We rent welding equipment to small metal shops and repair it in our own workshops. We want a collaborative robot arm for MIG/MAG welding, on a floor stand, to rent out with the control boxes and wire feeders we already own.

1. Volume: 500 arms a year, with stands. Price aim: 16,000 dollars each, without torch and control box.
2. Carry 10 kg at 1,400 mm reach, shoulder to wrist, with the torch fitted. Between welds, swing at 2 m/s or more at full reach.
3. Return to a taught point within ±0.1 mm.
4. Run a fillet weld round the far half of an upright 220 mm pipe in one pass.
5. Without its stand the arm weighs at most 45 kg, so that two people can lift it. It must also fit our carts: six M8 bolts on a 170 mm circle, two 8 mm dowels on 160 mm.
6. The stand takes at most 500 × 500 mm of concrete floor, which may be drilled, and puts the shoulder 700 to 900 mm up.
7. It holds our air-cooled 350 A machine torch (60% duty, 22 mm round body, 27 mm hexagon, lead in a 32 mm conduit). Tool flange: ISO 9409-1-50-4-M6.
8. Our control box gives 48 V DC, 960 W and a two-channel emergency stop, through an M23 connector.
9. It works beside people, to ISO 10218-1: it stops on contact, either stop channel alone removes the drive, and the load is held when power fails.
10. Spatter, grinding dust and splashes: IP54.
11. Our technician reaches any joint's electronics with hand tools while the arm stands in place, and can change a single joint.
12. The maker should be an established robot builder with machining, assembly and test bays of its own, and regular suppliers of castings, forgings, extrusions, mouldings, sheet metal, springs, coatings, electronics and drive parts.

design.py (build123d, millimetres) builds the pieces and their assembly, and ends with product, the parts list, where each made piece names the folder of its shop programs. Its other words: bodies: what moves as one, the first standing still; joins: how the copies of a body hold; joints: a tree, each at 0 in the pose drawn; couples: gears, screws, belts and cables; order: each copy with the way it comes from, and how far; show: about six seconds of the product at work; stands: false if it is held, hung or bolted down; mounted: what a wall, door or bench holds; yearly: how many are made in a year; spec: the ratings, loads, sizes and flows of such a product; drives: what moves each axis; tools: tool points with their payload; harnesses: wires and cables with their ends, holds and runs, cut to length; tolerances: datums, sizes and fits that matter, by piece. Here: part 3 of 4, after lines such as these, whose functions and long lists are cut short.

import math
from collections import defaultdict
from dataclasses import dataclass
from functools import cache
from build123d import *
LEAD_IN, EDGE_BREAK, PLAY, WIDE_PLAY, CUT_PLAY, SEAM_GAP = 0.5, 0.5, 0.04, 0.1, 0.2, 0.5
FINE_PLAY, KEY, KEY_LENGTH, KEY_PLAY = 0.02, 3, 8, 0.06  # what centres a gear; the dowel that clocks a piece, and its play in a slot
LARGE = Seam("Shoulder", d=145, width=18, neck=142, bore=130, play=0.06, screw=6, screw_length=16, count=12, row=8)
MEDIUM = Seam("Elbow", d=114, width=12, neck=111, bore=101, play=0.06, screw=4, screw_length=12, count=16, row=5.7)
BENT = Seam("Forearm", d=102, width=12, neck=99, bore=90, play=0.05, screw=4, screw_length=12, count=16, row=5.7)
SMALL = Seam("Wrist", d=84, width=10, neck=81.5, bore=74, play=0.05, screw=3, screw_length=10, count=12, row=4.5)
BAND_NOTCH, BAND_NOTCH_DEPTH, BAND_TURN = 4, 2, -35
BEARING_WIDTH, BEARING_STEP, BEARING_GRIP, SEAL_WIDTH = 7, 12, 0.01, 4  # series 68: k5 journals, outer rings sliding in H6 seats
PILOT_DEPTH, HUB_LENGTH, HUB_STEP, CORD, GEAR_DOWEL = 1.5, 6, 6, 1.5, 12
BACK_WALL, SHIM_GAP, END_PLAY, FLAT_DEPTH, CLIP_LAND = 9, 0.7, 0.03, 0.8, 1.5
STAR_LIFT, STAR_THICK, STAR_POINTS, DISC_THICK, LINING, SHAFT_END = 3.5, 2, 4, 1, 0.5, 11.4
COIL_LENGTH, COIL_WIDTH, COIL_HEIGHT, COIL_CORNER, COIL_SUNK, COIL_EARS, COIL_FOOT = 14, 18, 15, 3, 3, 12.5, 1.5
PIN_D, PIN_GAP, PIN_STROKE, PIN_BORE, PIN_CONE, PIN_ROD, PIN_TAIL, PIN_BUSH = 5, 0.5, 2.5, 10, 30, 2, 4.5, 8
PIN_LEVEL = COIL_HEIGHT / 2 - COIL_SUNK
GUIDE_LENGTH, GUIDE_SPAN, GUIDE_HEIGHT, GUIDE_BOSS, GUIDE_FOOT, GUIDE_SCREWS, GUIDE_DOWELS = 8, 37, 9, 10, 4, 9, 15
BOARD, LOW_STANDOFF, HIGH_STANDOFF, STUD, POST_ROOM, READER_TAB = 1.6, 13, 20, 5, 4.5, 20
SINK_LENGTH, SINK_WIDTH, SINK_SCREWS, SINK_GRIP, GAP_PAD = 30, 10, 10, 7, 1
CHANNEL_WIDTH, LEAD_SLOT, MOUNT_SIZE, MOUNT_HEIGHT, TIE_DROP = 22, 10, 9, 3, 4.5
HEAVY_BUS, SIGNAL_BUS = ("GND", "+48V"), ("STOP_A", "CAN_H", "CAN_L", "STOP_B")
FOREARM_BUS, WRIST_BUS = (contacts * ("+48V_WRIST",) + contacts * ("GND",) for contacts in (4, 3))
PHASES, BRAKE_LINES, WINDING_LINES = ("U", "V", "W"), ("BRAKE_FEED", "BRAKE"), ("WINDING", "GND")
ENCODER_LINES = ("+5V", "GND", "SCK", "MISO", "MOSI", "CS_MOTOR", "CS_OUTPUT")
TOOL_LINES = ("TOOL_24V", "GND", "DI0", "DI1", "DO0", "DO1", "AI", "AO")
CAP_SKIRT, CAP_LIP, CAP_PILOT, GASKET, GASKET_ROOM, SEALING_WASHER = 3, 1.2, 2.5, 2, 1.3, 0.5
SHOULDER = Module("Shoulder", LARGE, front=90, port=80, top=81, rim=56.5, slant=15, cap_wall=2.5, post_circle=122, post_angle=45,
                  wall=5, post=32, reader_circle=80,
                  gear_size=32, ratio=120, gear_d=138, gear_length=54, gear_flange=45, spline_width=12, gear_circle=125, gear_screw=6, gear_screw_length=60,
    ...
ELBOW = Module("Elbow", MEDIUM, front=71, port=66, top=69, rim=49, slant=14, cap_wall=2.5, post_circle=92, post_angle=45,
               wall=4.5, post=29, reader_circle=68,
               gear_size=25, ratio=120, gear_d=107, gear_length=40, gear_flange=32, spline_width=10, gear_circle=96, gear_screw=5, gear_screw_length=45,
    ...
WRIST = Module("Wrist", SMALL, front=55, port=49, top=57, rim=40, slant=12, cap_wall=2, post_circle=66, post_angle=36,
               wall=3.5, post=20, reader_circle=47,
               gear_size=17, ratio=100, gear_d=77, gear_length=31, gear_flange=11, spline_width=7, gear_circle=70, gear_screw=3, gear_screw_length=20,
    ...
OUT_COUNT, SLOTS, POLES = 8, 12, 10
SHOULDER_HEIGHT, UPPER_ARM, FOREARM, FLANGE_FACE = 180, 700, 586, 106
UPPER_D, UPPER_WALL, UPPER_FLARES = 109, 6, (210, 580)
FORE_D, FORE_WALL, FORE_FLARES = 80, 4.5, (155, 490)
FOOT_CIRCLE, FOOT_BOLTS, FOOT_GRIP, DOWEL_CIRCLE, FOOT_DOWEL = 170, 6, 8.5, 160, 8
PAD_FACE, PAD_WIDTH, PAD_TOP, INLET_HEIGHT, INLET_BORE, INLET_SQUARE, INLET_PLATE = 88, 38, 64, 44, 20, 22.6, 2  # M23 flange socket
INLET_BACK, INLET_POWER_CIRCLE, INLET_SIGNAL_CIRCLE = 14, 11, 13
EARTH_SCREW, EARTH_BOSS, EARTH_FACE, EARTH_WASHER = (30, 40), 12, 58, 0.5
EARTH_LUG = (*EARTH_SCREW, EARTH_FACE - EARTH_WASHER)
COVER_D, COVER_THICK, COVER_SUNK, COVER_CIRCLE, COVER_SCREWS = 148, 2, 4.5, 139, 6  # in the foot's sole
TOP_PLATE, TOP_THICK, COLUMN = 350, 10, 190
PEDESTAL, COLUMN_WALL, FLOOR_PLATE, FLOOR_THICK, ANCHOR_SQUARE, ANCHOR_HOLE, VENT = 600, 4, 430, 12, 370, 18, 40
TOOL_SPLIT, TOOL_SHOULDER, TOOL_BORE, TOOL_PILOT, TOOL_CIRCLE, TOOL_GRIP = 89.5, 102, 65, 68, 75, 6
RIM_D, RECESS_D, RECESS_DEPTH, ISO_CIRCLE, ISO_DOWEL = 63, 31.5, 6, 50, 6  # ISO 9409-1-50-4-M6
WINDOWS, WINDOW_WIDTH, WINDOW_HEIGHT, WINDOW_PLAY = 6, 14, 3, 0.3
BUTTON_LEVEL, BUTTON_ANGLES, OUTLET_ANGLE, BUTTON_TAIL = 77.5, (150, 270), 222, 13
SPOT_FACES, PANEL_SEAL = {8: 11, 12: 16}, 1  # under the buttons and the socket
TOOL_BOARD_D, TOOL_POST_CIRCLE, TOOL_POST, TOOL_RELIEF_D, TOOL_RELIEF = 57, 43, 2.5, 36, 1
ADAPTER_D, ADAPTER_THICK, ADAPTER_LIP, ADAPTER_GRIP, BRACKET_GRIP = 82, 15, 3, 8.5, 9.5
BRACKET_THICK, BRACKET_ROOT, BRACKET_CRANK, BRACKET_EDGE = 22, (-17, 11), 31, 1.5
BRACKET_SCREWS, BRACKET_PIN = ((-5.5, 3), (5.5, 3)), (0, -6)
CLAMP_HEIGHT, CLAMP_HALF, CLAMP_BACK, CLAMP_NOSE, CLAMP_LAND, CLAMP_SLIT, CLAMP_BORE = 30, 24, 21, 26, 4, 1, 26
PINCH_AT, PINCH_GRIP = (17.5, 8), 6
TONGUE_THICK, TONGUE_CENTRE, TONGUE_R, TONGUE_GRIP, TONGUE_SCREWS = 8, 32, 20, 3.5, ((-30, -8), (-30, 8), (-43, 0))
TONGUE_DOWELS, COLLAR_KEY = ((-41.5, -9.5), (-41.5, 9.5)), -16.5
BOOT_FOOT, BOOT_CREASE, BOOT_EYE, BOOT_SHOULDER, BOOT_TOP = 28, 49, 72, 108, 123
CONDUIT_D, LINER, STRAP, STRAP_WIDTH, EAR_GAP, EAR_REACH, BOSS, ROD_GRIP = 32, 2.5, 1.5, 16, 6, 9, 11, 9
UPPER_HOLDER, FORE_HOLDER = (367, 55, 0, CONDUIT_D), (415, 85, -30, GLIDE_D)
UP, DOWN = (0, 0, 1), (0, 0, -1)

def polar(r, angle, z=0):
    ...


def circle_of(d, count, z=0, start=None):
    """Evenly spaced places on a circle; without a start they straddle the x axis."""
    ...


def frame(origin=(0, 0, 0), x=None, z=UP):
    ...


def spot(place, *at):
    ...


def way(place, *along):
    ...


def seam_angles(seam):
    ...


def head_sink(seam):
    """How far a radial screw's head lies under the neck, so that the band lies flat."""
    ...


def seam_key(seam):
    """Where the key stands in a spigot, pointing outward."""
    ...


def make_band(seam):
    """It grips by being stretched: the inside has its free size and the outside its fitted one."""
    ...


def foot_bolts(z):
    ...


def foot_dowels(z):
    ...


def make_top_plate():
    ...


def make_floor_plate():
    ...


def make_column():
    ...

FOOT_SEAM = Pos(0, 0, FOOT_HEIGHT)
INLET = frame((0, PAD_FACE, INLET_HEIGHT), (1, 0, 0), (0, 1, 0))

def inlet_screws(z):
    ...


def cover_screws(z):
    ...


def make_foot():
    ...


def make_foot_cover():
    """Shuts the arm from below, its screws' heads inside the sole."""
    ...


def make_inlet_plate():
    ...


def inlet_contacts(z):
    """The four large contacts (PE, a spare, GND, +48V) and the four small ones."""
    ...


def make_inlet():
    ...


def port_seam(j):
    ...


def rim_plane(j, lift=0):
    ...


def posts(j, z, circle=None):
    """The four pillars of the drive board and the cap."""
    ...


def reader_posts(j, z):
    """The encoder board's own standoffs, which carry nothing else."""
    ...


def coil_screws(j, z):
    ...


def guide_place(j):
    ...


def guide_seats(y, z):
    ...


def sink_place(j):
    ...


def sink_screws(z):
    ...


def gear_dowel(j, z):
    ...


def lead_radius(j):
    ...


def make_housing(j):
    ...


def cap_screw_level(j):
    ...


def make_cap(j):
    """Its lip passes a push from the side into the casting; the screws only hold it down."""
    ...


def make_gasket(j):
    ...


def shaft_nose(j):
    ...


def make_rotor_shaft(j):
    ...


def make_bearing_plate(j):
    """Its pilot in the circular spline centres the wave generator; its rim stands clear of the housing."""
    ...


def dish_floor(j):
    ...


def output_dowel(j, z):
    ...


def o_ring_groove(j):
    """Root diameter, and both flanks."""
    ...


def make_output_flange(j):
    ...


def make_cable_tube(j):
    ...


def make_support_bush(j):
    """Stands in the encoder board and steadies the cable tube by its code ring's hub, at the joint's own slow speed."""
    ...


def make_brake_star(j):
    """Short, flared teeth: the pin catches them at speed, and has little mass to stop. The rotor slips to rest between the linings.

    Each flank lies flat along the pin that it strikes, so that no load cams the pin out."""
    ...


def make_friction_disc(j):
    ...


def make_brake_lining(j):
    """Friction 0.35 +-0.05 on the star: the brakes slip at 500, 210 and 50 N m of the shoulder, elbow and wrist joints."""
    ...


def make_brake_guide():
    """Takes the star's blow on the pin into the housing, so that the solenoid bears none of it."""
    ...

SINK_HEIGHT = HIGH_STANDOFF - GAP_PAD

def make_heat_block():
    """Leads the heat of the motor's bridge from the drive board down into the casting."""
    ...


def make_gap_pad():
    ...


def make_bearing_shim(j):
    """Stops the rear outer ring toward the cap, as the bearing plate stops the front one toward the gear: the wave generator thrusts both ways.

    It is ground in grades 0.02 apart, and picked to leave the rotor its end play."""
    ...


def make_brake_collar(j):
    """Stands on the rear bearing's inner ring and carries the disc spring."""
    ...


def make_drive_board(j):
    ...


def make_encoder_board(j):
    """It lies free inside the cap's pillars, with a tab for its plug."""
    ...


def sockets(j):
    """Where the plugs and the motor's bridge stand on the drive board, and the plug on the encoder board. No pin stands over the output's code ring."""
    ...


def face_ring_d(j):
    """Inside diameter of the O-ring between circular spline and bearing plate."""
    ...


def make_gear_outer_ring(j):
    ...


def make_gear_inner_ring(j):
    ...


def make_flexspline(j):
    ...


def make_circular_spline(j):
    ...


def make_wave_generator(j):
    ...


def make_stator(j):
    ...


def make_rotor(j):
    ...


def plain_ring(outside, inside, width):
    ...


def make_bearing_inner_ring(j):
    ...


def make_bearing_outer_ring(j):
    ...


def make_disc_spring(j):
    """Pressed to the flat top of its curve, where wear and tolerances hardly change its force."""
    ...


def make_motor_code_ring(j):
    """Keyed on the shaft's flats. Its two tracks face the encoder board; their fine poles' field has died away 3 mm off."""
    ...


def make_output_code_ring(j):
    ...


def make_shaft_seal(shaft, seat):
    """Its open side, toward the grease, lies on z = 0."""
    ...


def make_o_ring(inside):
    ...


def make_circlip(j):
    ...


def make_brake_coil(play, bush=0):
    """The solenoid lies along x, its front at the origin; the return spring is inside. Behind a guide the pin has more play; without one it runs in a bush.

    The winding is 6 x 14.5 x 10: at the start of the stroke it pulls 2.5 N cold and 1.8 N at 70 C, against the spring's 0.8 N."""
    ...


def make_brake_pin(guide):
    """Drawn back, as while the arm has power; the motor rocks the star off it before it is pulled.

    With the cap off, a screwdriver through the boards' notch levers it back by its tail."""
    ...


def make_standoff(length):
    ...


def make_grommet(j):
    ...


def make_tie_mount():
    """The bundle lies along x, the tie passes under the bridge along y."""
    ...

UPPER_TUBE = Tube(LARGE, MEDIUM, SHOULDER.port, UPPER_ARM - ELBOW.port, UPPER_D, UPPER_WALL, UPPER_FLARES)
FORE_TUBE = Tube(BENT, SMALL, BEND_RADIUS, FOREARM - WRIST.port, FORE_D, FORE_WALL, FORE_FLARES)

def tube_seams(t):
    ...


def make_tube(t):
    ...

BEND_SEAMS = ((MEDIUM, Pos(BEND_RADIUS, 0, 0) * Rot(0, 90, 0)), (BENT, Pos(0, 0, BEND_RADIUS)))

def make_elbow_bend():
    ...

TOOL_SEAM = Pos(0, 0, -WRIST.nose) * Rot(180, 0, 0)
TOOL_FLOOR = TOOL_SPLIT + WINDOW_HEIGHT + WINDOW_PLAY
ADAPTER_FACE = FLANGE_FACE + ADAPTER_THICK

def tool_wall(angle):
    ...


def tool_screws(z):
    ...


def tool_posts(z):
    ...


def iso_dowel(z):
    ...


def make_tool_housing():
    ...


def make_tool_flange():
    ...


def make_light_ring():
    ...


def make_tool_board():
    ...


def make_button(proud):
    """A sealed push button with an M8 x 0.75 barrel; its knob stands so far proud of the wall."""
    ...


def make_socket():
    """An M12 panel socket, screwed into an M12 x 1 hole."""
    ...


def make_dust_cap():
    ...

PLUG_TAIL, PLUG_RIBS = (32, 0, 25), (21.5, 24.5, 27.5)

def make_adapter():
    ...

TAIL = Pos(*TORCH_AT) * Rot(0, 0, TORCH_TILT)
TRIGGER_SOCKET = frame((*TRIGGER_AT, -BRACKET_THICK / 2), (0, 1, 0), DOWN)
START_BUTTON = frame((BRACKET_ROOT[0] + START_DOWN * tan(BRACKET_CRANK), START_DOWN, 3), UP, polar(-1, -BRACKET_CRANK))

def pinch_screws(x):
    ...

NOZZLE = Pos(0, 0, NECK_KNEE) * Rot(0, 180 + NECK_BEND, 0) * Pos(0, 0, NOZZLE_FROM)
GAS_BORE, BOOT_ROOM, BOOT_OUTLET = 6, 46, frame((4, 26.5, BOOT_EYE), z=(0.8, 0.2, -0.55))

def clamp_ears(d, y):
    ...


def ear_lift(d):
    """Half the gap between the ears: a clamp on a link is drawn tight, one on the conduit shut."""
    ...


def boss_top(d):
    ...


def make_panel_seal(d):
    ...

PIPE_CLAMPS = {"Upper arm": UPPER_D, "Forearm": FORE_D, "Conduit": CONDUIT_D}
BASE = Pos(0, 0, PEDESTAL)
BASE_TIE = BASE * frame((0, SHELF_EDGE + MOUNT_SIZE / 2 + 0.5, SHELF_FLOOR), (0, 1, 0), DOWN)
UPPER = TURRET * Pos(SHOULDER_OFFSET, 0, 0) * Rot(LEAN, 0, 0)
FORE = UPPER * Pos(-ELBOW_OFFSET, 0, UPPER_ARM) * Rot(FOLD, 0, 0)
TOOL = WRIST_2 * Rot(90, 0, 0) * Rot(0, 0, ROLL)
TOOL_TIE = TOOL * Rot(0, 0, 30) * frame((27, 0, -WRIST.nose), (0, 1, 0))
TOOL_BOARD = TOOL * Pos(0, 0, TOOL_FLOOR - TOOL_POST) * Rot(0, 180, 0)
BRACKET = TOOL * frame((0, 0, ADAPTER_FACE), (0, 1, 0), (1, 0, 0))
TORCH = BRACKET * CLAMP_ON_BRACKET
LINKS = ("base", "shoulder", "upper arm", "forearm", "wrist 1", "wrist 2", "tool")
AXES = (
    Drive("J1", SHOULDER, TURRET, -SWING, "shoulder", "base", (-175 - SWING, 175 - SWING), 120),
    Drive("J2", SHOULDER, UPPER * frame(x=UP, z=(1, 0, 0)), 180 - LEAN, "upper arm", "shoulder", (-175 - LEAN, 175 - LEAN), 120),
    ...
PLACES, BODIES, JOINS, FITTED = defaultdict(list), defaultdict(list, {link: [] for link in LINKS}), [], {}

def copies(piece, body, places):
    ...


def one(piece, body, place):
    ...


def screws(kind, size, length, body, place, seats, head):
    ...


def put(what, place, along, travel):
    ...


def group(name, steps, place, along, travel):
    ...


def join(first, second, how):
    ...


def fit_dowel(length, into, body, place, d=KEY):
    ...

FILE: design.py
def fit_deck(axis):
    """The brake's guide and solenoid, and the heat block. The wrist's light star and small bridge need neither guide nor block."""
    j, at, fixed, c = axis.module, axis.place, axis.housing_link, FITTED[axis.name]
    kind, guide, sink = "Wrist brake" if j is WRIST else "Brake", at * guide_place(j), at * sink_place(j)
    coil = guide * Pos(j.guide, 0, 0)
    unit = c["solenoid"], c["pin"] = [one(f"{kind} solenoid", fixed, coil), one(f"{kind} pin", f"{axis.name} brake pin", coil)]
    fasten = put(screws("Cap", 3, 6, fixed, at, coil_screws(j, j.deck + COIL_FOOT), UP), at, UP, j.top)
    if j is WRIST:
        return [put(unit, at, UP, j.top), fasten]
    metal, pad = one("Heat block", fixed, sink), one("Gap pad", fixed, sink * Pos(0, 0, SINK_HEIGHT))
    join(pad, metal, "glue")
    return [*(fit_dowel(KEY_LENGTH, c["housing"], fixed, guide * Pos(p)) for p in guide_seats(GUIDE_DOWELS, -KEY_LENGTH / 2)),
            *group(f"{axis.name} catch", [{"put": unit}, put(one("Brake guide", fixed, guide), at, (1, 0, 0), 20)], at, UP, j.top),
            put(screws("Cap", 4, 10, fixed, guide, guide_seats(GUIDE_SCREWS, GUIDE_FOOT), UP), at, UP, j.top), fasten,
            put(metal, at, UP, j.top), put(screws("Cap", 3, 12, fixed, sink, sink_screws(SINK_GRIP), UP), at, UP, j.top), put(pad, at, UP, j.top)]


def fit_module(axis):
    """Builds one joint on the bench: motor and gear from the output end, then brake, encoders and boards from the cap end."""
    j, at, out = axis.module, axis.place, axis.place * Rot(0, 0, axis.turned)
    fixed, output, rotor = axis.housing_link, axis.output_link, f"{axis.name} rotor"
    c = FITTED[axis.name] = {}

    def own(part, body, place, key=None):
        c[key or part] = one(f"{j.name} {part}", body, place)

    for part in ("housing", "stator", "bearing plate", "circular spline", "roller outer ring", "cap"):
        own(part, fixed, at)
    for part, z in (("bearing shim", j.wall_front + BEARING_WIDTH + END_PLAY), ("shaft seal", j.gear_back - 3.5), ("face ring", j.gear_back - 0.375 * CORD),
                    ("encoder board", j.encoder_level), ("support bush", j.encoder_level + BOARD), ("drive board", j.drive_level), ("grommet", j.drive_level)):
        own(part, fixed, at * Pos(0, 0, z))
    own("cap gasket", fixed, at * rim_plane(j).location)
    for part, z in (("rotor shaft", 0), ("rotor", 0), ("wave generator", 0), ("brake collar", j.wall_front + BEARING_WIDTH),
                    ("disc spring", j.clutch_floor - j.spring_height), ("circlip", j.clip_level), ("motor code ring", 0)):
        own(part, rotor, at * Pos(0, 0, z))
    for side, disc, lining in (("inner", j.clutch_floor, j.clutch_floor + DISC_THICK), ("outer", j.clip_level - DISC_THICK, j.clip_level - DISC_THICK - LINING)):
        own("friction disc", rotor, at * Pos(0, 0, disc), f"{side} disc")
        own("brake lining", rotor, at * Pos(0, 0, lining), f"{side} lining")
        join(c[f"{side} lining"], c[f"{side} disc"], "glue")
    own("circlip", rotor, at * Pos(0, 0, shaft_nose(j) + CLIP_LAND), "nose clip")
    own("brake star", f"{axis.name} brake star", at * Pos(0, 0, j.deck + STAR_LIFT))
    for end, z in (("front", j.bearing_back - BEARING_WIDTH), ("rear", j.wall_front)):
        own("bearing inner ring", rotor, at * Pos(0, 0, z), f"{end} inner")
        own("bearing outer ring", fixed, at * Pos(0, 0, z), f"{end} outer")
    for part, z in (("roller inner ring", 0), ("flexspline", 0), ("output flange", 0), ("cable tube", 0), ("O-ring", j.gear_front + 3), ("output code ring", j.ring_level)):
        own(part, output, out * Pos(0, 0, z))
    own("nose seal", output, out * Pos(0, 0, j.cup_floor + SEAL_WIDTH) * Rot(180, 0, 0))
    for first, second, how in (("stator", "housing", "glue"), ("rotor", "rotor shaft", "glue"), ("front inner", "rotor shaft", "press"), ("rear inner", "rotor shaft", "press"),
                               ("shaft seal", "bearing plate", "press"), ("nose seal", "flexspline", "press"), ("support bush", "encoder board", "glue"),
                               ("wave generator", "rotor shaft", "glue"), ("circlip", "rotor shaft", "snap"), ("motor code ring", "rotor shaft", "glue"),
                               ("nose clip", "rotor shaft", "snap"), ("cable tube", "output flange", "glue"), ("output code ring", "cable tube", "glue")):
        join(c[first], c[second], how)
    c["tie mount"] = one("Tie mount", fixed, at * frame((j.channel_floor, 0, j.deck - TIE_DROP), UP, (1, 0, 0)))
    join(c["tie mount"], c["housing"], "glue")

    def front(*parts, travel=j.front + 60):
        return put([c[p] for p in parts], at, DOWN, travel)

    def rear(*parts, travel=j.top + 20):
        return put([c[p] for p in parts], at, UP, travel)

    def first(*parts):
        return {"put": [c[p] for p in parts]}

    def standoffs(piece, places):
        return put(copies(piece, fixed, [at * Pos(p) for p in places]), at, UP, j.top)

    gear_seats, out_seats = circle_of(j.gear_circle, j.gear_count, j.gear_back - j.gear_flange), circle_of(j.out_circle, OUT_COUNT, dish_floor(j))
    keys = [fit_dowel(KEY_LENGTH, c["output flange"], output, out * place) for place in (Pos(output_dowel(j, j.gear_front - KEY_LENGTH / 2)), Pos(0, 0, j.nose) * seam_key(j.seam))]
    return [
        first("housing"), put(c["tie mount"], at, (1, 0, 0), 60), fit_dowel(GEAR_DOWEL, c["housing"], fixed, at * frame(gear_dowel(j, j.gear_seat + 4), z=DOWN)),
        front("stator"), front("bearing shim"),
        # The rotor slides in on a mandrel through its bore, which keeps the magnets off the stator; no bearing is pressed after this.
        *group(f"{axis.name} rotor set", [first("rotor shaft"), rear("rotor"), rear("rear inner", "rear outer"), front("front inner", "front outer")], at, DOWN, j.front + 60),
        *group(f"{axis.name} bearing plate", [first("bearing plate"), rear("shaft seal")], at, DOWN, j.front), front("wave generator"), front("nose clip"),
        # The rotor is turned as the greased nose seal climbs its lead-in; the gear is leak-tested through its bore before the output flange goes on.
        *group(f"{axis.name} gear", [first("circular spline", "roller outer ring", "roller inner ring", "flexspline"), rear("nose seal"), rear("face ring")], at, DOWN, j.front),
        put(screws("Cap", j.gear_screw, j.gear_screw_length, fixed, at, gear_seats, DOWN), at, DOWN, j.front),
        *group(f"{axis.name} output", [first("output flange"), *keys, rear("O-ring"), rear("cable tube")], at, DOWN, j.front + 70),
        put(screws("Cap", j.out_screw, j.out_screw_length, output, out, out_seats, DOWN), at, DOWN, 40),
        rear("brake collar"), rear("disc spring"), *group(f"{axis.name} inner disc", [first("inner disc"), rear("inner lining")], at, UP, j.top), rear("brake star"),
        *group(f"{axis.name} outer disc", [first("outer disc"), front("outer lining")], at, UP, j.top), rear("circlip"), *fit_deck(axis),
        # Each code ring is slid to its reading gap against a gauge, in a weak retaining compound. The output's ring centres the board before that is tightened.
        standoffs("Encoder standoff", reader_posts(j, j.deck)), rear("motor code ring"),
        *group(f"{axis.name} reader", [first("encoder board"), rear("support bush")], at, UP, j.top), rear("output code ring"),
        put(screws("Button", 3, 6, fixed, at, reader_posts(j, j.encoder_level + BOARD), UP), at, UP, j.top),
        standoffs("Drive standoff", posts(j, j.deck)), rear("drive board"), standoffs(f"{j.name} cap post", posts(j, j.drive_level + BOARD)),
    ]


def close_seam(seam, body, place, band_turn=BAND_TURN):
    """The spigot goes in dry, its key in the slot, onto sealant on the ledge. Gives the steps that drive the radial screws, and the one that pulls the band over them."""
    seats = [(polar(seam.neck / 2 - head_sink(seam), a, seam.row), polar(1, a)) for a in seam_angles(seam)]
    steps = [put(screws("Seam", seam.screw, seam.screw_length, body, place, [at], head), place, head, 20) for at, head in seats]
    return steps + [{"put": [one(f"{seam.name} band", body, place * Rot(0, 0, band_turn))], "in_place": "opened"}]


def close_cap(axis):
    j, at, c, level = axis.module, axis.place, FITTED[axis.name], cap_screw_level(axis.module)
    return [put(c["grommet"], at, UP, j.top), put(c["cap gasket"], at, UP, j.top), put(c["cap"], at, UP, j.top),
            put(copies("Sealing washer", axis.housing_link, [at * Pos(p) for p in posts(j, level)]), at, UP, 20),
            put(screws("Button", 3, 6, axis.housing_link, at, posts(j, level + SEALING_WASHER), UP), at, UP, 20)]


def fit_base():
    floor, column, top = (one(name, "base", Pos(0, 0, z)) for name, z in (("Floor plate", 0), ("Column", FLOOR_THICK), ("Top plate", PEDESTAL - TOP_THICK)))
    dowels, inlet = copies("Dowel 8x18", "base", [BASE * Pos(at) for at in foot_dowels(-TOP_THICK)]), BASE * INLET
    foot, mount, cover = one("Foot", "base", BASE), one("Tie mount", "base", BASE_TIE), BASE * Pos(0, 0, COVER_SUNK - COVER_THICK)
    join(mount, foot, "glue")
    join(column, floor, "weld")  # MAG fillet welds all round
    join(column, top, "weld")
    for dowel in dowels:
        join(dowel, top, "press")
    # The foot is wired and shut on the bench, and only its six bolts tie the arm to the pedestal. Cover, inlet plate and socket are bedded in flange sealant
    wired = [{"put": [foot]}, put(mount, BASE, DOWN, 80),
             put(one("Inlet plate", "base", inlet), inlet, UP, 20), put(one("Base socket", "base", inlet * Pos(0, 0, INLET_PLATE)), inlet, UP, 30),
             put(screws("Cap", 3, 12, "base", inlet, inlet_screws(INLET_PLATE + 2.5), UP), inlet, UP, 40),
             put(one("Earth washer", "base", BASE * Pos(EARTH_LUG)), BASE, DOWN, 80),
             put(screws("Cap", 4, 10, "base", BASE, [EARTH_LUG], DOWN), BASE, DOWN, 80),
             put(one("Foot cover", "base", cover), BASE, DOWN, 20), put(screws("Button", 3, 10, "base", cover, cover_screws(0), DOWN), BASE, DOWN, 20)]
    return [{"put": [floor]}, put(column, BASE, UP, 30), put(top, BASE, UP, 30), put(dowels, BASE, UP, 30), *group("foot", wired, BASE, UP, 30),
            put(screws("Cap", 8, 20, "base", BASE, foot_bolts(FOOT_GRIP), UP), BASE, UP, 120)]


def fit_arm():
    j1, j2, j3, j4, j5, j6 = AXES

    def by_output(axis, seam_place):
        return group(axis.name, fit_module(axis), axis.place, UP, 40) + close_seam(axis.module.seam, axis.output_link, seam_place)

    def by_port(axis):
        return group(axis.name, fit_module(axis), axis.place, (-1, 0, 0), 30) + close_seam(axis.module.seam, axis.housing_link, axis.place * port_seam(axis.module))

    def tube(name, t, body, place):
        link = one(name, body, place)
        return group(body + " link", [{"put": [link]}, *(fit_dowel(KEY_LENGTH, link, body, place * end * seam_key(seam)) for seam, end in tube_seams(t))], place, UP, 40)

    return [*by_output(j1, BASE * FOOT_SEAM), *by_output(j2, j1.place * port_seam(SHOULDER)),
            *tube("Upper arm tube", UPPER_TUBE, "upper arm", UPPER * Rot(0, 0, 180)), *close_seam(LARGE, "upper arm", j2.place * port_seam(SHOULDER), BAND_TURN + 180), *by_port(j3),
            put(one("Elbow bend", "forearm", FORE), FORE, (-1, 0, 0), 30), *close_seam(MEDIUM, "forearm", FORE * BEND_SEAMS[0][1]),
            *tube("Forearm tube", FORE_TUBE, "forearm", FORE), *close_seam(BENT, "forearm", FORE * BEND_SEAMS[1][1]),
            *by_port(j4), *by_port(j5), *by_port(j6)]


def fit_tool_end():
    outlet, record, teach = (TOOL * tool_wall(angle) for angle in (OUTLET_ANGLE, *BUTTON_ANGLES))
    walls = [(f"Panel seal {d}", place * Pos(0, 0, -PANEL_SEAL)) for d, place in ((8, record), (8, teach), (12, outlet))] + \
            [("Record button", record), ("Teach button", teach), ("Tool socket", outlet), ("Dust cap", outlet)]
    mount = FITTED["tool tie"] = one("Tie mount", "tool", TOOL_TIE)
    join(mount, FITTED["J6"]["output flange"], "glue")
    flange = [{"put": [one("Tool flange", "tool", TOOL)]}, put(one("Light ring", "tool", TOOL * Pos(0, 0, TOOL_FLOOR - WINDOW_HEIGHT)), TOOL, DOWN, 20),
              put(copies("Tool standoff", "tool", [TOOL_BOARD * Pos(at) for at in tool_posts(-TOOL_POST)]), TOOL, DOWN, 20),
              put(one("Tool board", "tool", TOOL_BOARD), TOOL, DOWN, 20), put(screws("Button", 3, 10, "tool", TOOL_BOARD, tool_posts(BOARD), UP), TOOL, DOWN, 20)]
    join("Light ring-1", "Tool flange-1", "glue")  # clear silicone, which also fills the windows' play and seals the split
    return [put(mount, TOOL, UP, 30), put(one("Tool housing", "tool", TOOL), TOOL, UP, 30), *close_seam(SMALL, "tool", TOOL * TOOL_SEAM),
            *[put(one(name, "tool", place), place, UP, 20) for name, place in walls], *group("tool flange", flange, TOOL, UP, 40),
            put(screws("Cap", 3, 12, "tool", TOOL, tool_screws(TOOL_SPLIT + TOOL_GRIP), UP), TOOL, UP, 30)]


def fit_torch():
    dowel = one("Dowel 6x12", "tool", TOOL * Pos(iso_dowel(FLANGE_FACE - 6)))
    pin = one("Dowel 4x10", "tool", TOOL * Pos(*BRACKET_PIN, ADAPTER_FACE - 5))
    adapter, socket, button, nozzle = one("Adapter", "tool", TOOL), BRACKET * TRIGGER_SOCKET, BRACKET * START_BUTTON, TORCH * NOZZLE
    gun = [one(name, "tool", TORCH) for name in ("Torch body", "Torch boot", "Torch nut", "Torch neck")] + [one("Gas diffuser", "tool", nozzle)]
    sleeve, cup = one("Torch sleeve", "tool", TORCH), one("Gas nozzle", "tool", nozzle)
    join(dowel, "Tool flange-1", "press")
    join(pin, adapter, "press")
    join(sleeve, gun[0], "press")
    join("Clamp cap-1", sleeve, "clamp")
    holder = [{"put": [adapter]}, put(pin, TOOL, UP, 20), put(one("Torch bracket", "tool", BRACKET), TOOL, UP, 20),
              put(screws("Cap", 5, 20, "tool", TOOL, [(*at, ADAPTER_FACE - BRACKET_GRIP) for at in BRACKET_SCREWS], DOWN), TOOL, DOWN, 40)]
    lap = BRACKET_THICK / 2 - TONGUE_THICK + TONGUE_GRIP
    return [put(dowel, TOOL, UP, 20), *group("torch holder", holder, TOOL, UP, 30),
            put(screws("Cap", 6, 16, "tool", TOOL, circle_of(ISO_CIRCLE, 4, FLANGE_FACE + ADAPTER_GRIP), UP), TOOL, UP, 25),
            put(one("Start button", "tool", button), button, UP, 20), put(one("Trigger socket", "tool", socket), socket, UP, 20),
            *(fit_dowel(10, "Torch bracket-1", "tool", BRACKET * TAIL * Pos(*at, BRACKET_THICK / 2 - TONGUE_THICK - 5), d=4) for at in TONGUE_DOWELS),
            put(one("Clamp body", "tool", TORCH), TORCH, (0, 1, 0), 40),
            put(screws("Cap", 4, 16, "tool", TORCH, [(x, lap, z) for x, z in TONGUE_SCREWS], (0, 1, 0)), TORCH, (0, 1, 0), 30),
            fit_dowel(KEY_LENGTH, "Clamp body-1", "tool", TORCH * Pos(COLLAR_KEY, 0, CLAMP_HEIGHT / 2 - 5.3)),
            *group("torch", [{"put": gun[:2]}, put(one("Torch collar", "tool", TORCH), TORCH, DOWN, 80), put(sleeve, TORCH, DOWN, 70), put(gun[2:], TORCH, DOWN, 40),
                             put(one("Contact tip", "tool", nozzle), nozzle, UP, 20), put(cup, nozzle, UP, 90)], TORCH, (1, 0, 0), 60),
            put(one("Clamp cap", "tool", TORCH), TORCH, (1, 0, 0), 40),
            put(screws("Cap", 4, 16, "tool", TORCH, pinch_screws(PINCH_GRIP), (1, 0, 0)), TORCH, (1, 0, 0), 40),
            put([one(name, "tool", socket) for name in ("Trigger plug", "Trigger plug nut")], socket, UP, 20)]


def conduit_ring(link, d, holder):
    along, rod, turned, ring_d = holder
    return link * Pos(0, boss_top(d) + rod - 2 * ROD_GRIP + boss_top(ring_d), along) * Rot(0, turned, 0)


def fit_holder(name, body, link, holder, ring_kind):
    """A pipe clamp on the link, a threaded rod with a lock nut against each boss, and a ring for the conduit."""
    d, (along, length, _, ring_d) = PIPE_CLAMPS[name], holder
    pipe, eye, out = link * Pos(0, 0, along), conduit_ring(link, d, holder) * Rot(0, 0, 180), (0, 1, 0)

    def clamp(kind, size, place, first_from):
        other = place * Rot(0, 0, 180)
        saddle, strap = [one(f"{kind} saddle", body, place), one(f"{kind} liner", body, place)], [one(f"{kind} strap", body, other), one(f"{kind} liner", body, other)]
        for steel, liner in (saddle, strap):
            join(liner, steel, "snap")
            if kind == name:
                join(liner, f"{name} tube-1", "clamp")
        return [put(saddle, place, first_from, 60), put(strap, other, out, 60),
                put(screws("Button", 6, 16, body, other, clamp_ears(size, ear_lift(size) + STRAP), out), other, out, 25)]

    rod = one(f"Rod M8x{length}", body, pipe * frame((0, boss_top(d) - ROD_GRIP + length, 0), z=out))
    nuts = copies("Lock nut M8", body, [place * frame((0, boss_top(size), 0), (1, 0, 0), out) for place, size in ((pipe, d), (eye, ring_d))])
    return [*clamp(name, d, pipe, out), put(rod, pipe, out, 20), *(put(nut, pipe, out, length) for nut in nuts), *clamp(ring_kind, ring_d, eye, (0, -1, 0))]


ORDER = [*fit_base(), *fit_arm(), *fit_tool_end(), *[step for axis in AXES for step in close_cap(axis)], *fit_torch(),
         *fit_holder("Upper arm", "upper arm", UPPER, UPPER_HOLDER, "Conduit"), *fit_holder("Forearm", "forearm", FORE, FORE_HOLDER, "Glide")]

# ---------------------------------------------------------------- wiring
# Supply rails and all wiring inside the arm
#   48 V    from the control box through the base socket, 20 A (960 W, to which the path planner limits the axes' sum), fused there at 20 A: one AWG12
#           a pole as far as J3, on a 28 A pin of the socket and on 30 A XT60 plugs. The box's braking shunt is never switched off the arm.
#           The wrist's branch (three drives and the tool) takes 10.5 A, and 19.6 A for a second at peak. The elbow's board fuses it at 15 A; it has
#           four AWG20 on four 6 A contacts a pole to J4, and three from there on (7.2 A, 13.3 A at peak).
#   STOP_A  48 V, fused at 1 A: the only supply of each drive's 12 V converter (20 mA), and so of the gate drivers of bridge and brake.
#   STOP_B  48 V, fused at 1 A: the only supply of the brake coils, and of the gate drivers' enable, which a controller can only pull down.
#           The stop button's two-channel safety relay opens both, and the welder's start, after half a second of braking by the motors. Either line alone
#           takes the torque away and drops the pins, whatever a controller does; a falling arm's motors can feed neither.
#   5 V     0.3 A, from a converter on each drive board, for the encoders and the 3.3 V regulator
#   3.3 V   0.15 A, from that regulator and a converter on the tool board, for controller and CAN
#   24 V    1.5 A, from the converter on the tool board, for the light ring and, behind a fuse, the tool socket
#   PE      from the base socket to the earth screw in the foot, whose bare sole and bolts earth the pedestal
# Motors (20 A and 26 at peak at J1 and J2, 14 and 18 at J3, 3.6 and 7 in the wrist): the bridge of their joint's drive board, by the "motor" leads,
#   on 30 A MR60 plugs and in the wrist on 10 A VH plugs.
#   At full speed and current they need 44.7, 45.0 and 42.9 V. Their thermistors reach that board by the "winding" leads, and stop the arm at 100 C.
# Brake solenoids (0.25 A to pull in, one after another, then chopped down): STOP_B through that board's fuse and low-side switch, by the "brake" leads.
# Both encoders of a joint: its SPI port, by the "encoder" lead.
# Teach and record buttons and the tool socket: the tool board, by their own leads.
# Welding current, gas and wire come from the wire feeder in the torch cable, insulated from the arm. The start button's pair runs in it to an input
#   of the control box; only the box starts the welder, and not while the arm is taught.
BUS_AMPS, WELD_AMPS, WELD_DUTY = (20, 20, 20, 10.5, 7.2, 4, 0.8), 350, 0.6
COLOURS = {"+48V": "red", "+48V_WRIST": "red", "GND": "black", "CAN_H": "yellow", "CAN_L": "green", "STOP_A": "orange", "STOP_B": "violet",
           "U": "yellow", "V": "red", "W": "blue", "BRAKE_FEED": "red", "BRAKE": "white", "WINDING": "white", "+5V": "orange",
           "TOOL_24V": "brown", "SCK": "yellow", "MISO": "green", "MOSI": "blue", "CS_MOTOR": "white", "CS_OUTPUT": "grey", "DI0": "white", "DI1": "grey",
           "DO0": "green", "DO1": "yellow", "AI": "blue", "AO": "violet", "RECORD": "white", "TEACH": "grey"}
FREE_LENGTHS = {"Shoulder motor": (110,), "Shoulder winding": (65,), "Shoulder brake": (39,), "Shoulder encoder": (31,),
                "Elbow motor": (100,), "Elbow winding": (60,), "Elbow brake": (40,), "Elbow encoder": (31,),
                "Wrist motor": (70,), "Wrist winding": (55,), "Wrist brake": (37,), "Wrist encoder": (28,),
                "Bus 1": (70, 205, 42, 38, 50), "Bus 2": (185, 70, 75, 38, 65), "Bus 3": (705, 75, 70, 65, 60), "Bus 4": (750, 65, 60, 36, 60),
                "Bus 5": (125, 42, 60, 31, 55), "Bus 6": (125, 42, 60, 31, 55), "Bus 7": (42, 150, 60, 31, 60), "Earth": (95,),
                "Record button": (72,), "Teach button": (65,), "Tool socket": (80,), "Start button": (56,), "Trigger cable": (238,), "Torch cable": (1980, 2280)}
BUS_KEYING = "each plug reaches only its own socket"
HARNESSES = []


def harness(name, after, ends, *runs, lengths=None, holds=None, cover=None, **contents):
    """The free lengths go in run by run, behind its first stop and behind each hold. A cover lies on the first run."""
    lengths, laid = iter(FREE_LENGTHS.get(lengths or name, ())), []
    for via in runs:
        run = []
        for stop in via[:-1]:
            run += [stop, next(lengths, 0)] if isinstance(stop, str) else [stop]
        laid.append({"via": run + via[-1:], **({"cover": cover} if cover and not laid else {})})
    HARNESSES.append({"name": name, "after": after, "ends": ends, "holds": holds or {}, "runs": laid, **contents})


def wires(nets, size, amps, first="a", last="b", into=None):
    """A wire from each pin of the first end. Where the last end has more pins, each net takes the first ones of its own."""
    return [[net, f"{first}.{pin}", f"{last}.{pin - nets.index(net) + (into or nets).index(net)}", f"{size} {COLOURS[net]}", amps / nets.count(net)]
            for pin, net in enumerate(nets, 1)]


def plug(axis, ref, **more):
    return {"board": FITTED[axis.name]["drive board"], "ref": ref, **more}


def wire_module(axis):
    j, at, c, z = axis.module, axis.place, FITTED[axis.name], axis.module.drive_level
    notch, where = j.board_r - 4.5, sockets(j)

    def arch(r, angle, socket, height):
        x, y, _ = polar(r, angle)
        return [spot(at, x, y, z), spot(at, (x + where[socket][0]) / 2, (y + where[socket][1]) / 2, z + height)]

    def lead(copy, r, angle, level, pitch):
        return {"on": copy, "by": "lead", "at": spot(at, *polar(r, angle, level)), "out": way(at, *UP), "row": way(at, *polar(1, angle + 90)), "pitch": pitch}

    def link(name, first, ref, via, *contents, **more):
        harness(f"{axis.name} {name}", c["drive board"], {"a": first, "b": plug(axis, ref, **more)}, ["a", *via, "b"], lengths=f"{j.name} {name}", wires=wires(*contents))

    size, pitch, height = {SHOULDER: ("AWG12", 3, 21), ELBOW: ("AWG14", 2.6, 21), WRIST: ("AWG20", 1.6, 19)}[j]
    coils = j.core_back + j.end_turn
    # The stator comes with loose leads, which get their plug above the slot. Under the low cap they are soldered into an MR60's cups from the side.
    via, side, (x, y) = arch(notch, j.lead_angle, "motor", height), {}, where["motor"]
    if j is not WRIST:
        via, side = [via[0], spot(at, x + 23, y + 10, z + height), spot(at, x + 10, y + 20, z + height)], {"exit": way(at, 0, 1, 0)}
    link("motor", lead(c["stator"], lead_radius(j) + 1, j.lead_angle, coils, pitch), "J3", via, PHASES, f"{size} PTFE", j.amps, fitted_in_place=True, **side)
    link("winding", lead(c["stator"], lead_radius(j) - 2.5, j.lead_angle, coils, 1), "J8", arch(notch - 2, j.lead_angle + 3, "winding", 12), WINDING_LINES, "AWG30 PTFE", 0.001)
    link("brake", lead(c["solenoid"], j.coil_end - 1.5, 180, j.deck + COIL_HEIGHT - COIL_SUNK, 2), "J4", arch(j.coil_end - 1, 180, "brake", 15), BRAKE_LINES, "AWG26 silicone", 0.25)
    link("encoder", {"board": c["encoder board"], "ref": "J1"}, "J5", arch(notch, 90, "encoder", 13)[1:], ENCODER_LINES, "AWG30 PTFE", 0.15)


def power_plug(axis, bus):
    """An XT60's wires are soldered in from the side. A wrist's hollow shaft takes only the crimped contacts, which then click into their housing."""
    return {HEAVY_BUS: {"exit": way(axis.place, 1, 0, 0)}, FOREARM_BUS: {}, WRIST_BUS: {"fitted_in_place": True}}[bus]


def through_shaft(axis, step):
    """The power and the signal plug on the drive board, their runs to the grommet, which grips the wires, and that hold."""
    j, at, grommet = axis.module, axis.place, FITTED[axis.name]["grommet"]
    plugs = [plug(axis, ref, after=step, keyed=BUS_KEYING) for ref in ("J2", "J7")]
    plugs[0] |= power_plug(axis, j.bus[1])
    runs = [[spot(at, *(v / 2 for v in sockets(j)[name]), z), "grommet"] for name, z in (("tube", j.top - 5), ("tube signal", j.drive_level + 15))]
    return plugs, runs, {"grommet": {"by": grommet, "at": spot(at, 0, 0, j.drive_level + BOARD / 2), "along": way(at, *UP), "after": grommet}}


def through_port(axis, hold="tie", **more):
    """The same for the way down the channel to the tie, which is put on while the side port is open."""
    j, at, c, x = axis.module, axis.place, FITTED[axis.name], axis.module.board_r - 3
    plugs = [plug(axis, ref, keyed=BUS_KEYING, **more) for ref in ("J1", "J6")]
    plugs[0] |= power_plug(axis, j.bus[0])
    runs = [[spot(at, (sockets(j)[name][0] + x) / 2, sockets(j)[name][1] / 2, z), spot(at, x, y, j.drive_level), spot(at, x, y, j.encoder_level), hold]
            for name, y, z in (("port", -1.5, j.top - 5), ("port signal", 3, j.drive_level + 15))]
    return plugs, runs, {hold: {"tie": c["tie mount"], "at": spot(at, j.channel_floor + MOUNT_HEIGHT + 3, 0, j.deck - TIE_DROP), "along": way(at, *UP), "after": c["drive board"]}}


def wire_bus():
    """Seven sections, made and tested before they are fitted: their ends pass the hollow shafts one after the other, and the slit grommet follows.

    The fine-stranded PTFE wires lie loose, but for the twisted CAN pair, and straight with their joint in the middle of its range."""
    j1, j2, j3, j4, j5, j6 = AXES
    inlet = BASE * INLET
    (earth, _, *supply), signals = inlet_contacts(INLET_PLATE - INLET_BACK)

    def cores(k):
        nets, into = [HEAVY_BUS, *(axis.module.bus[1] for axis in AXES)][k - 1], [*(axis.module.bus[0] for axis in AXES), WRIST_BUS][k - 1]
        size = "AWG12" if nets == HEAVY_BUS else "AWG20"
        return wires(nets, f"{size} PTFE flex", BUS_AMPS[k - 1], into=into) + wires(SIGNAL_BUS, "AWG26 PTFE flex", 0.3, "c", "d")

    def down(axis):
        return [spot(axis.place, 0, 0, z) for z in (axis.module.gear_back, dish_floor(axis.module))]

    def tie(mount, place):
        return {"tie": {"tie": mount, "at": spot(place, 0, 0, MOUNT_HEIGHT + 3), "along": way(place, 1, 0, 0)}}

    def cups(*contacts):
        middle = [sum(values) / len(contacts) for values in zip(*contacts)]
        return {"on": "Base socket-1", "by": "solder", "at": spot(inlet, *middle), "out": way(inlet, *DOWN),
                "pins": {str(pin): spot(inlet, *at) for pin, at in enumerate(contacts, 1)}}

    def section(k, bench, start, between, end, cover=None):
        ((a, c), (main, branch), first), ((b, d), (last_main, last_branch), last) = start, end
        harness(f"Bus {k}", FITTED[bench.name]["drive board"], dict(a=a, b=b, c=c, d=d), [main[-1], *between, last_main[-1]],
                ["a", *main], ["b", *last_main], ["c", *branch], ["d", *last_branch], holds=first | last, cover=cover, wires=cores(k))

    (a, c), (main, branch), grip = through_shaft(j1, "@J1")
    harness("Bus 1", "Base socket-1", dict(a=a, b=cups(*supply), c=c, d=cups(*signals)), ["a", *main, *down(j1), spot(BASE, 0, 5, 58), "tie", "b"],
            ["c", *branch], ["tie", spot(BASE, 0, 55, 43), "d"], holds=grip | tie("Tie mount-1", BASE_TIE), wires=cores(1))
    lug = {"on": "Earth washer-1", "by": "ring M4", "at": spot(BASE, *EARTH_LUG), "out": way(BASE, 0, -1, 0), "row": list(DOWN)}
    harness("Earth", "Earth washer-1", {"a": cups(earth), "b": lug}, ["a", spot(BASE, 10, 35, 38), spot(BASE, 24, 15, 48), "b"], wires=[["PE", "a.1", "b.1", "AWG12 PTFE flex green-yellow"]])
    slack = [spot(UPPER, *at) for at in ((0, 0, 120), (0, 35, 220), (0, -35, 320), (0, 35, 420), (0, -30, 520), (0, 0, 610))]
    section(3, j2, through_port(j2, "shoulder tie"), slack, through_port(j3, "elbow tie", after="@J3"), cover="ties")
    forearm = [spot(FORE, *at) for at in ((25, 0, 15), (0, 0, 90), (0, 0, FOREARM / 2), (-7, 0, FOREARM - 70))]
    for k, hollow, housing, between in ((2, j2, j1, []), (4, j3, j4, forearm), (5, j4, j5, []), (6, j5, j6, [])):
        section(k, housing, through_shaft(hollow, f"@J{k}"), down(hollow) + between, through_port(housing))
    # Behind its tie the last section has a loop, so that the tool flange is plugged before it closes.
    (a, c), (main, branch), grip = through_shaft(j6, FITTED["tool tie"])
    b, d = ({"board": "Tool board-1", "ref": ref} for ref in ("J1", "J5"))
    harness("Bus 7", FITTED["tool tie"], dict(a=a, b=b, c=c, d=d),
            ["a", *main, *down(j6), spot(TOOL, 14, -6, 70), spot(TOOL, 26, 0, 71), "tie", spot(TOOL, 8, 25, 72), spot(TOOL, -5, 14, 69), "b"],
            ["c", *branch], ["tie", spot(TOOL, 13, 23, 74), spot(TOOL, 5, 12, 74), "d"], holds=grip | tie(FITTED["tool tie"], TOOL_TIE), wires=cores(7))

def wire_tool():
    for name, angle, tail, ref, nets, amps, (x, y) in (("Record button", BUTTON_ANGLES[0], BUTTON_TAIL, "J3", ("RECORD", "GND"), 0.01, (0, 19)),
                                                       ("Teach button", BUTTON_ANGLES[1], BUTTON_TAIL, "J4", ("TEACH", "GND"), 0.01, (-14, -6)),
                                                       ("Tool socket", OUTLET_ANGLE, 6, "J2", TOOL_LINES, 1.5, (14, -9))):
        wall = TOOL * tool_wall(angle)
        lead = {"on": f"{name}-1", "by": "lead", "at": spot(wall, 0, 0, -tail), "out": way(wall, *DOWN), "row": way(wall, 0, 1, 0), "pitch": 1.1}
        harness(name, "Dust cap-1", {"a": lead, "b": {"board": "Tool board-1", "ref": ref, "keyed": "by its wires' colours"}}, ["a", spot(TOOL, x, y, BUTTON_LEVEL - 6), "b"],
                wires=wires(nets, "AWG26 PTFE" if amps > 1 else "AWG30 PTFE", amps))


def wire_torch():
    socket, button = BRACKET * TRIGGER_SOCKET, BRACKET * START_BUTTON

    def tags(copy, by, place, depth):
        return {"on": copy, "by": by, "at": spot(place, 0, 0, -depth), "out": way(place, *DOWN), "row": way(button, 0, 1, 0), "pitch": 2}

    harness("Start button", "Start button-1", {"a": tags("Start button-1", "lead", button, 5), "b": tags("Trigger socket-1", "solder", socket, 6)}, ["a", "b"],
            wires=[["START", "a.1", "b.1", "AWG30 PTFE brown", 0.1], ["COMMON", "a.2", "b.2", "AWG30 PTFE white", 0.1]])
    pair = [["START", "1", "1", "brown", 0.1], ["COMMON", "2", "2", "white", 0.1]]
    harness("Trigger cable", "Trigger plug-1",
            {"a": {"on": "Trigger socket-1", "drawn": "Trigger plug-1", "by": "M12 4", "at": spot(socket, *PLUG_TAIL), "out": way(socket, 1, 0, 0)},
             "b": {"on": "Torch boot-1", "by": "mould", "at": spot(TORCH * BOOT_OUTLET, 0, 0, 0), "out": way(TORCH * BOOT_OUTLET, *UP)}},
            ["a", *(spot(TORCH, *at) for at in ((-90, -44, 2), (-40, -45, 2), (6, -33, 17), (31, -13, 33), (32, 12, 52))), "b"],
            cables=[{"kind": "2x0.5 cable", "d": 5, "from": "a", "to": "b", "cores": pair}])
    # The conduit is gripped on the upper arm only. It slides through the forearm's ring, so that the wrist draws on a loop behind the elbow
    grip, glide = conduit_ring(UPPER, UPPER_D, UPPER_HOLDER), conduit_ring(FORE, FORE_D, FORE_HOLDER)
    over_elbow = [spot(FORE, *at) for at in ((180, -145, -190), (300, -15, -375), (405, 70, -520), (385, 155, -425), (270, 195, -125), (125, 200, 175))]
    through_ring = [spot(glide, 0, 0, z) for z in (-45, -15, 15)]
    over_wrist = [spot(FORE, *at) for at in ((-20, 150, 520), (-10, 95, 625), (20, 30, 740), (80, -20, 815), (110, -40, 835))]
    # It comes down from the wire feeder, and hangs behind the column in a loop, the slack for J1 and J2
    hanging = [[360, 620, 300], [300, 540, 100], [230, 470, 70], [210, 360, 160], [230, 290, 330], *(spot(UPPER, *at) for at in ((115, 255, -220), (85, 195, -110), (15, 150, 90)))]
    harness("Torch cable", "Glide saddle-1",
            {"a": {"by": "open", "at": [380, 640, 620], "out": [0, 0, -1]},
             "b": {"on": "Torch boot-1", "by": "mould", "at": spot(TORCH, 0, 0, BOOT_TOP - BOOT_ROOM), "out": way(TORCH, *UP)}},
            ["a", *hanging, "upper arm ring", *over_elbow, *through_ring, *over_wrist, "b"], cover="conduit 24",
            holds={"upper arm ring": {"by": "Conduit liner-1", "at": spot(grip, 0, 0, 0), "along": way(grip, *UP)}},
            wires=[*(["WELD", f"a.{pin}", f"b.{pin}", "16 mm2 silicone black", math.ceil(WELD_AMPS * math.sqrt(WELD_DUTY) / 3)] for pin in (3, 4, 5)),
                   *([net, f"a.{first}", f"b.{second}", f"AWG20 PTFE {colour}", amps] for net, first, second, colour, amps in pair)],
            cables=[{"kind": "black PA hose 12x9", "d": 12, "from": "a", "to": "b"}])  # the lead's stiff core: the welding wire's liner runs in it, and the gas round the liner


for axis in AXES:
    wire_module(axis)
wire_bus()
wire_tool()
wire_torch()

# ---------------------------------------------------------------- motion
JOINTS, COUPLES, DRIVES = [], [], []
for axis, parent, child in zip(AXES, LINKS, LINKS[1:]):
    j, c = axis.module, FITTED[axis.name]
    line = {"type": "hinge", "at": spot(axis.place, 0, 0, j.gear_front + j.race_width / 2), "axis": way(axis.place, *UP)}
    JOINTS += [{"name": axis.name, "on": parent, "moves": child, **line, "range": list(axis.span)},
               {"name": f"{axis.name} rotor", "on": axis.housing_link, "moves": f"{axis.name} rotor", **line, "at": spot(axis.place, 0, 0, j.core_back)},
               {"name": f"{axis.name} brake slip", "on": f"{axis.name} rotor", "moves": f"{axis.name} brake star", **line,
                "at": spot(axis.place, 0, 0, j.deck + STAR_LIFT + STAR_THICK / 2), "holds_by": [c["inner lining"], c["brake star"]]},
               {"name": f"{axis.name} brake", "type": "slide", "on": axis.housing_link, "moves": f"{axis.name} brake pin", "range": [0, PIN_STROKE],
                "at": spot(axis.place, -j.coil_start, 0, j.deck + PIN_LEVEL), "axis": way(axis.place, 1, 0, 0), "holds_by": [c["solenoid"], c["pin"]]}]
    COUPLES.append({"follows": f"{axis.name} rotor", "drive": axis.name, "ratio": -j.ratio if child == axis.output_link else j.ratio,
                    "between": [c["wave generator"], c["flexspline"]], "unit": True})
    DRIVES.append({"joint": axis.name, "by": [c["stator"], c["rotor"]], "rated": j.rated, "peak": j.peak, "speed": axis.speed, "brake": True})

# A fillet weld round the far side of an upright 220 mm pipe, the torch pushing at 12 degrees: J1 to J6 at each taught point
APPROACH, RETREAT, HOME = (-14.8, -14.0, 27.3, 28.3, 2.0, -93.1), (12.2, 11.5, -2.0, -3.3, 4.2, 95.6), 6 * (0,)
WELD = ((-11.7, -10.8, 33.2, 37.5, 2.7, -96.1), (-16.9, -6.0, 29.2, 36.5, -4.8, -64.8), (-17.5, 0.6, 22.4, 31.8, -9.7, -37.2),
        (-14.9, 7.1, 14.5, 24.8, -11.9, -12.3), (-10.4, 12.4, 7.0, 17.1, -11.6, 10.9), (-5.0, 16.0, 1.5, 10.4, -9.4, 32.9),
        (0.7, 17.4, -1.0, 5.6, -5.7, 54.2), (6.0, 16.2, 0.2, 3.7, -0.8, 75.5), (10.3, 12.7, 4.6, 4.6, 4.6, 97.5))


def move(angles, seconds, **more):
    return {"move": {axis.name: angle for axis, angle in zip(AXES, angles)}, "seconds": seconds, **more}


SHOW = [move(APPROACH, 1, light=True), move(WELD[0], 0.4), *(move(point, 0.45, steady=True) for point in WELD[1:]), move(RETREAT, 0.4), move(HOME, 1)]

if __name__ == "__main__":
    def every(piece, shape):
        return [place * shape for place in PLACES[piece]]

    assembly = Compound(children=[
        *every("Floor plate", make_floor_plate()),  # Floor plate
        *every("Column", make_column()),  # Column
        *every("Top plate", make_top_plate()),  # Top plate
        *every("Foot", make_foot()),  # Foot
        *every("Foot cover", make_foot_cover()),  # Foot cover
        *every("Inlet plate", make_inlet_plate()),  # Inlet plate
        *every("Base socket", make_inlet()),  # Base socket
        *every("Earth washer", plain_ring(8, 4.3, EARTH_WASHER)),  # Earth washer
        *every("Upper arm tube", make_tube(UPPER_TUBE)),  # Upper arm tube
        *every("Elbow bend", make_elbow_bend()),  # Elbow bend
        *every("Forearm tube", make_tube(FORE_TUBE)),  # Forearm tube
        *every("Shoulder band", make_band(LARGE)),  # Shoulder band
        *every("Elbow band", make_band(MEDIUM)),  # Elbow band
        *every("Forearm band", make_band(BENT)),  # Forearm band
        *every("Wrist band", make_band(SMALL)),  # Wrist band
        *every("Shoulder housing", make_housing(SHOULDER)),  # Shoulder housing
        *every("Shoulder cap", make_cap(SHOULDER)),  # Shoulder cap
        *every("Shoulder cap gasket", make_gasket(SHOULDER)),  # Shoulder cap gasket
        *every("Shoulder rotor shaft", make_rotor_shaft(SHOULDER)),  # Shoulder rotor shaft
        *every("Shoulder bearing plate", make_bearing_plate(SHOULDER)),  # Shoulder bearing plate
        *every("Shoulder output flange", make_output_flange(SHOULDER)),  # Shoulder output flange
        *every("Shoulder cable tube", make_cable_tube(SHOULDER)),  # Shoulder cable tube
        *every("Shoulder brake star", make_brake_star(SHOULDER)),  # Shoulder brake star
        *every("Shoulder friction disc", make_friction_disc(SHOULDER)),  # Shoulder friction disc
        *every("Shoulder brake lining", make_brake_lining(SHOULDER)),  # Shoulder brake lining
        *every("Shoulder brake collar", make_brake_collar(SHOULDER)),  # Shoulder brake collar
        *every("Shoulder disc spring", make_disc_spring(SHOULDER)),  # Shoulder disc spring
        *every("Shoulder drive board", make_drive_board(SHOULDER)),  # Shoulder drive board
        *every("Shoulder encoder board", make_encoder_board(SHOULDER)),  # Shoulder encoder board
        *every("Shoulder roller outer ring", make_gear_outer_ring(SHOULDER)),  # Shoulder roller outer ring
        *every("Shoulder roller inner ring", make_gear_inner_ring(SHOULDER)),  # Shoulder roller inner ring
        *every("Shoulder circular spline", make_circular_spline(SHOULDER)),  # Shoulder circular spline
        *every("Shoulder flexspline", make_flexspline(SHOULDER)),  # Shoulder flexspline
        *every("Shoulder wave generator", make_wave_generator(SHOULDER)),  # Shoulder wave generator
        *every("Shoulder stator", make_stator(SHOULDER)),  # Shoulder stator
        *every("Shoulder rotor", make_rotor(SHOULDER)),  # Shoulder rotor
        *every("Shoulder bearing inner ring", make_bearing_inner_ring(SHOULDER)),  # Shoulder bearing inner ring
        *every("Shoulder bearing outer ring", make_bearing_outer_ring(SHOULDER)),  # Shoulder bearing outer ring
        *every("Shoulder bearing shim", make_bearing_shim(SHOULDER)),  # Shoulder bearing shim
        *every("Shoulder shaft seal", make_shaft_seal(SHOULDER.shaft, SHOULDER.seal_d)),  # Shoulder shaft seal
        *every("Shoulder nose seal", make_shaft_seal(SHOULDER.land_d, SHOULDER.nose_seal_d)),  # Shoulder nose seal
        *every("Shoulder support bush", make_support_bush(SHOULDER)),  # Shoulder support bush
        *every("Shoulder circlip", make_circlip(SHOULDER)),  # Shoulder circlip
        *every("Shoulder motor code ring", make_motor_code_ring(SHOULDER)),  # Shoulder motor code ring
        *every("Shoulder output code ring", make_output_code_ring(SHOULDER)),  # Shoulder output code ring
        *every("Shoulder grommet", make_grommet(SHOULDER)),  # Shoulder grommet
        *every("Shoulder O-ring", make_o_ring(o_ring_groove(SHOULDER)[0])),  # Shoulder O-ring
        *every("Shoulder face ring", make_o_ring(face_ring_d(SHOULDER))),  # Shoulder face ring
        *every("Shoulder cap post", make_standoff(SHOULDER.post)),  # Shoulder cap post
        *every("Elbow housing", make_housing(ELBOW)),  # Elbow housing
        *every("Elbow cap", make_cap(ELBOW)),  # Elbow cap
        *every("Elbow cap gasket", make_gasket(ELBOW)),  # Elbow cap gasket
        *every("Elbow rotor shaft", make_rotor_shaft(ELBOW)),  # Elbow rotor shaft
        *every("Elbow bearing plate", make_bearing_plate(ELBOW)),  # Elbow bearing plate
        *every("Elbow output flange", make_output_flange(ELBOW)),  # Elbow output flange
        *every("Elbow cable tube", make_cable_tube(ELBOW)),  # Elbow cable tube
        *every("Elbow brake star", make_brake_star(ELBOW)),  # Elbow brake star
        *every("Elbow friction disc", make_friction_disc(ELBOW)),  # Elbow friction disc
        *every("Elbow brake lining", make_brake_lining(ELBOW)),  # Elbow brake lining
        *every("Elbow brake collar", make_brake_collar(ELBOW)),  # Elbow brake collar
        *every("Elbow disc spring", make_disc_spring(ELBOW)),  # Elbow disc spring
        *every("Elbow drive board", make_drive_board(ELBOW)),  # Elbow drive board
        *every("Elbow encoder board", make_encoder_board(ELBOW)),  # Elbow encoder board
        *every("Elbow roller outer ring", make_gear_outer_ring(ELBOW)),  # Elbow roller outer ring
        *every("Elbow roller inner ring", make_gear_inner_ring(ELBOW)),  # Elbow roller inner ring
        *every("Elbow circular spline", make_circular_spline(ELBOW)),  # Elbow circular spline
        *every("Elbow flexspline", make_flexspline(ELBOW)),  # Elbow flexspline
        *every("Elbow wave generator", make_wave_generator(ELBOW)),  # Elbow wave generator
        *every("Elbow stator", make_stator(ELBOW)),  # Elbow stator
        *every("Elbow rotor", make_rotor(ELBOW)),  # Elbow rotor
        *every("Elbow bearing inner ring", make_bearing_inner_ring(ELBOW)),  # Elbow bearing inner ring
        *every("Elbow bearing outer ring", make_bearing_outer_ring(ELBOW)),  # Elbow bearing outer ring
        *every("Elbow bearing shim", make_bearing_shim(ELBOW)),  # Elbow bearing shim
        *every("Elbow shaft seal", make_shaft_seal(ELBOW.shaft, ELBOW.seal_d)),  # Elbow shaft seal
        *every("Elbow nose seal", make_shaft_seal(ELBOW.land_d, ELBOW.nose_seal_d)),  # Elbow nose seal
        *every("Elbow support bush", make_support_bush(ELBOW)),  # Elbow support bush
        *every("Elbow circlip", make_circlip(ELBOW)),  # Elbow circlip
        *every("Elbow motor code ring", make_motor_code_ring(ELBOW)),  # Elbow motor code ring
        *every("Elbow output code ring", make_output_code_ring(ELBOW)),  # Elbow output code ring
        *every("Elbow grommet", make_grommet(ELBOW)),  # Elbow grommet
        *every("Elbow O-ring", make_o_ring(o_ring_groove(ELBOW)[0])),  # Elbow O-ring
        *every("Elbow face ring", make_o_ring(face_ring_d(ELBOW))),  # Elbow face ring
        *every("Elbow cap post", make_standoff(ELBOW.post)),  # Elbow cap post
        *every("Wrist housing", make_housing(WRIST)),  # Wrist housing
        *every("Wrist cap", make_cap(WRIST)),  # Wrist cap
        *every("Wrist cap gasket", make_gasket(WRIST)),  # Wrist cap gasket
        *every("Wrist rotor shaft", make_rotor_shaft(WRIST)),  # Wrist rotor shaft
        *every("Wrist bearing plate", make_bearing_plate(WRIST)),  # Wrist bearing plate
        *every("Wrist output flange", make_output_flange(WRIST)),  # Wrist output flange
        *every("Wrist cable tube", make_cable_tube(WRIST)),  # Wrist cable tube
        *every("Wrist brake star", make_brake_star(WRIST)),  # Wrist brake star
        *every("Wrist friction disc", make_friction_disc(WRIST)),  # Wrist friction disc
        *every("Wrist brake lining", make_brake_lining(WRIST)),  # Wrist brake lining
        *every("Wrist brake collar", make_brake_collar(WRIST)),  # Wrist brake collar
        *every("Wrist disc spring", make_disc_spring(WRIST)),  # Wrist disc spring
        *every("Wrist drive board", make_drive_board(WRIST)),  # Wrist drive board
        *every("Wrist encoder board", make_encoder_board(WRIST)),  # Wrist encoder board
        *every("Wrist roller outer ring", make_gear_outer_ring(WRIST)),  # Wrist roller outer ring
        *every("Wrist roller inner ring", make_gear_inner_ring(WRIST)),  # Wrist roller inner ring
        *every("Wrist circular spline", make_circular_spline(WRIST)),  # Wrist circular spline
        *every("Wrist flexspline", make_flexspline(WRIST)),  # Wrist flexspline
        *every("Wrist wave generator", make_wave_generator(WRIST)),  # Wrist wave generator
        *every("Wrist stator", make_stator(WRIST)),  # Wrist stator
        *every("Wrist rotor", make_rotor(WRIST)),  # Wrist rotor
        *every("Wrist bearing inner ring", make_bearing_inner_ring(WRIST)),  # Wrist bearing inner ring
        *every("Wrist bearing outer ring", make_bearing_outer_ring(WRIST)),  # Wrist bearing outer ring
        *every("Wrist bearing shim", make_bearing_shim(WRIST)),  # Wrist bearing shim
        *every("Wrist shaft seal", make_shaft_seal(WRIST.shaft, WRIST.seal_d)),  # Wrist shaft seal
        *every("Wrist nose seal", make_shaft_seal(WRIST.land_d, WRIST.nose_seal_d)),  # Wrist nose seal
        *every("Wrist support bush", make_support_bush(WRIST)),  # Wrist support bush
        *every("Wrist circlip", make_circlip(WRIST)),  # Wrist circlip
        *every("Wrist motor code ring", make_motor_code_ring(WRIST)),  # Wrist motor code ring
        *every("Wrist output code ring", make_output_code_ring(WRIST)),  # Wrist output code ring
        *every("Wrist grommet", make_grommet(WRIST)),  # Wrist grommet
        *every("Wrist O-ring", make_o_ring(o_ring_groove(WRIST)[0])),  # Wrist O-ring
        *every("Wrist face ring", make_o_ring(face_ring_d(WRIST))),  # Wrist face ring
        *every("Wrist cap post", make_standoff(WRIST.post)),  # Wrist cap post
        *every("Brake solenoid", make_brake_coil(0.3)),  # Brake solenoid
        *every("Brake pin", make_brake_pin(GUIDE_LENGTH)),  # Brake pin
        *every("Wrist brake solenoid", make_brake_coil(WIDE_PLAY, WRIST.guide)),  # Wrist brake solenoid
        *every("Wrist brake pin", make_brake_pin(WRIST.guide)),  # Wrist brake pin
        *every("Brake guide", make_brake_guide()),  # Brake guide
        *every("Heat block", make_heat_block()),  # Heat block
        *every("Gap pad", make_gap_pad()),  # Gap pad
        *every("Encoder standoff", make_standoff(LOW_STANDOFF)),  # Encoder standoff
        *every("Drive standoff", make_standoff(HIGH_STANDOFF)),  # Drive standoff
        *every("Tie mount", make_tie_mount()),  # Tie mount
        *every("Tool housing", make_tool_housing()),  # Tool housing
        *every("Tool flange", make_tool_flange()),  # Tool flange
        *every("Light ring", make_light_ring()),  # Light ring
        *every("Tool board", make_tool_board()),  # Tool board
        *every("Tool standoff", plain_ring(6, 3.2, TOOL_POST)),  # Tool standoff
        *every("Record button", make_button(1)),  # Record button
        *every("Teach button", make_button(6)),  # Teach button
        *every("Tool socket", make_socket()),  # Tool socket
        *every("Dust cap", make_dust_cap()),  # Dust cap
        *every("Panel seal 8", make_panel_seal(8)),  # Panel seal 8
        *every("Panel seal 12", make_panel_seal(12)),  # Panel seal 12
        *every("Adapter", make_adapter()),  # Adapter
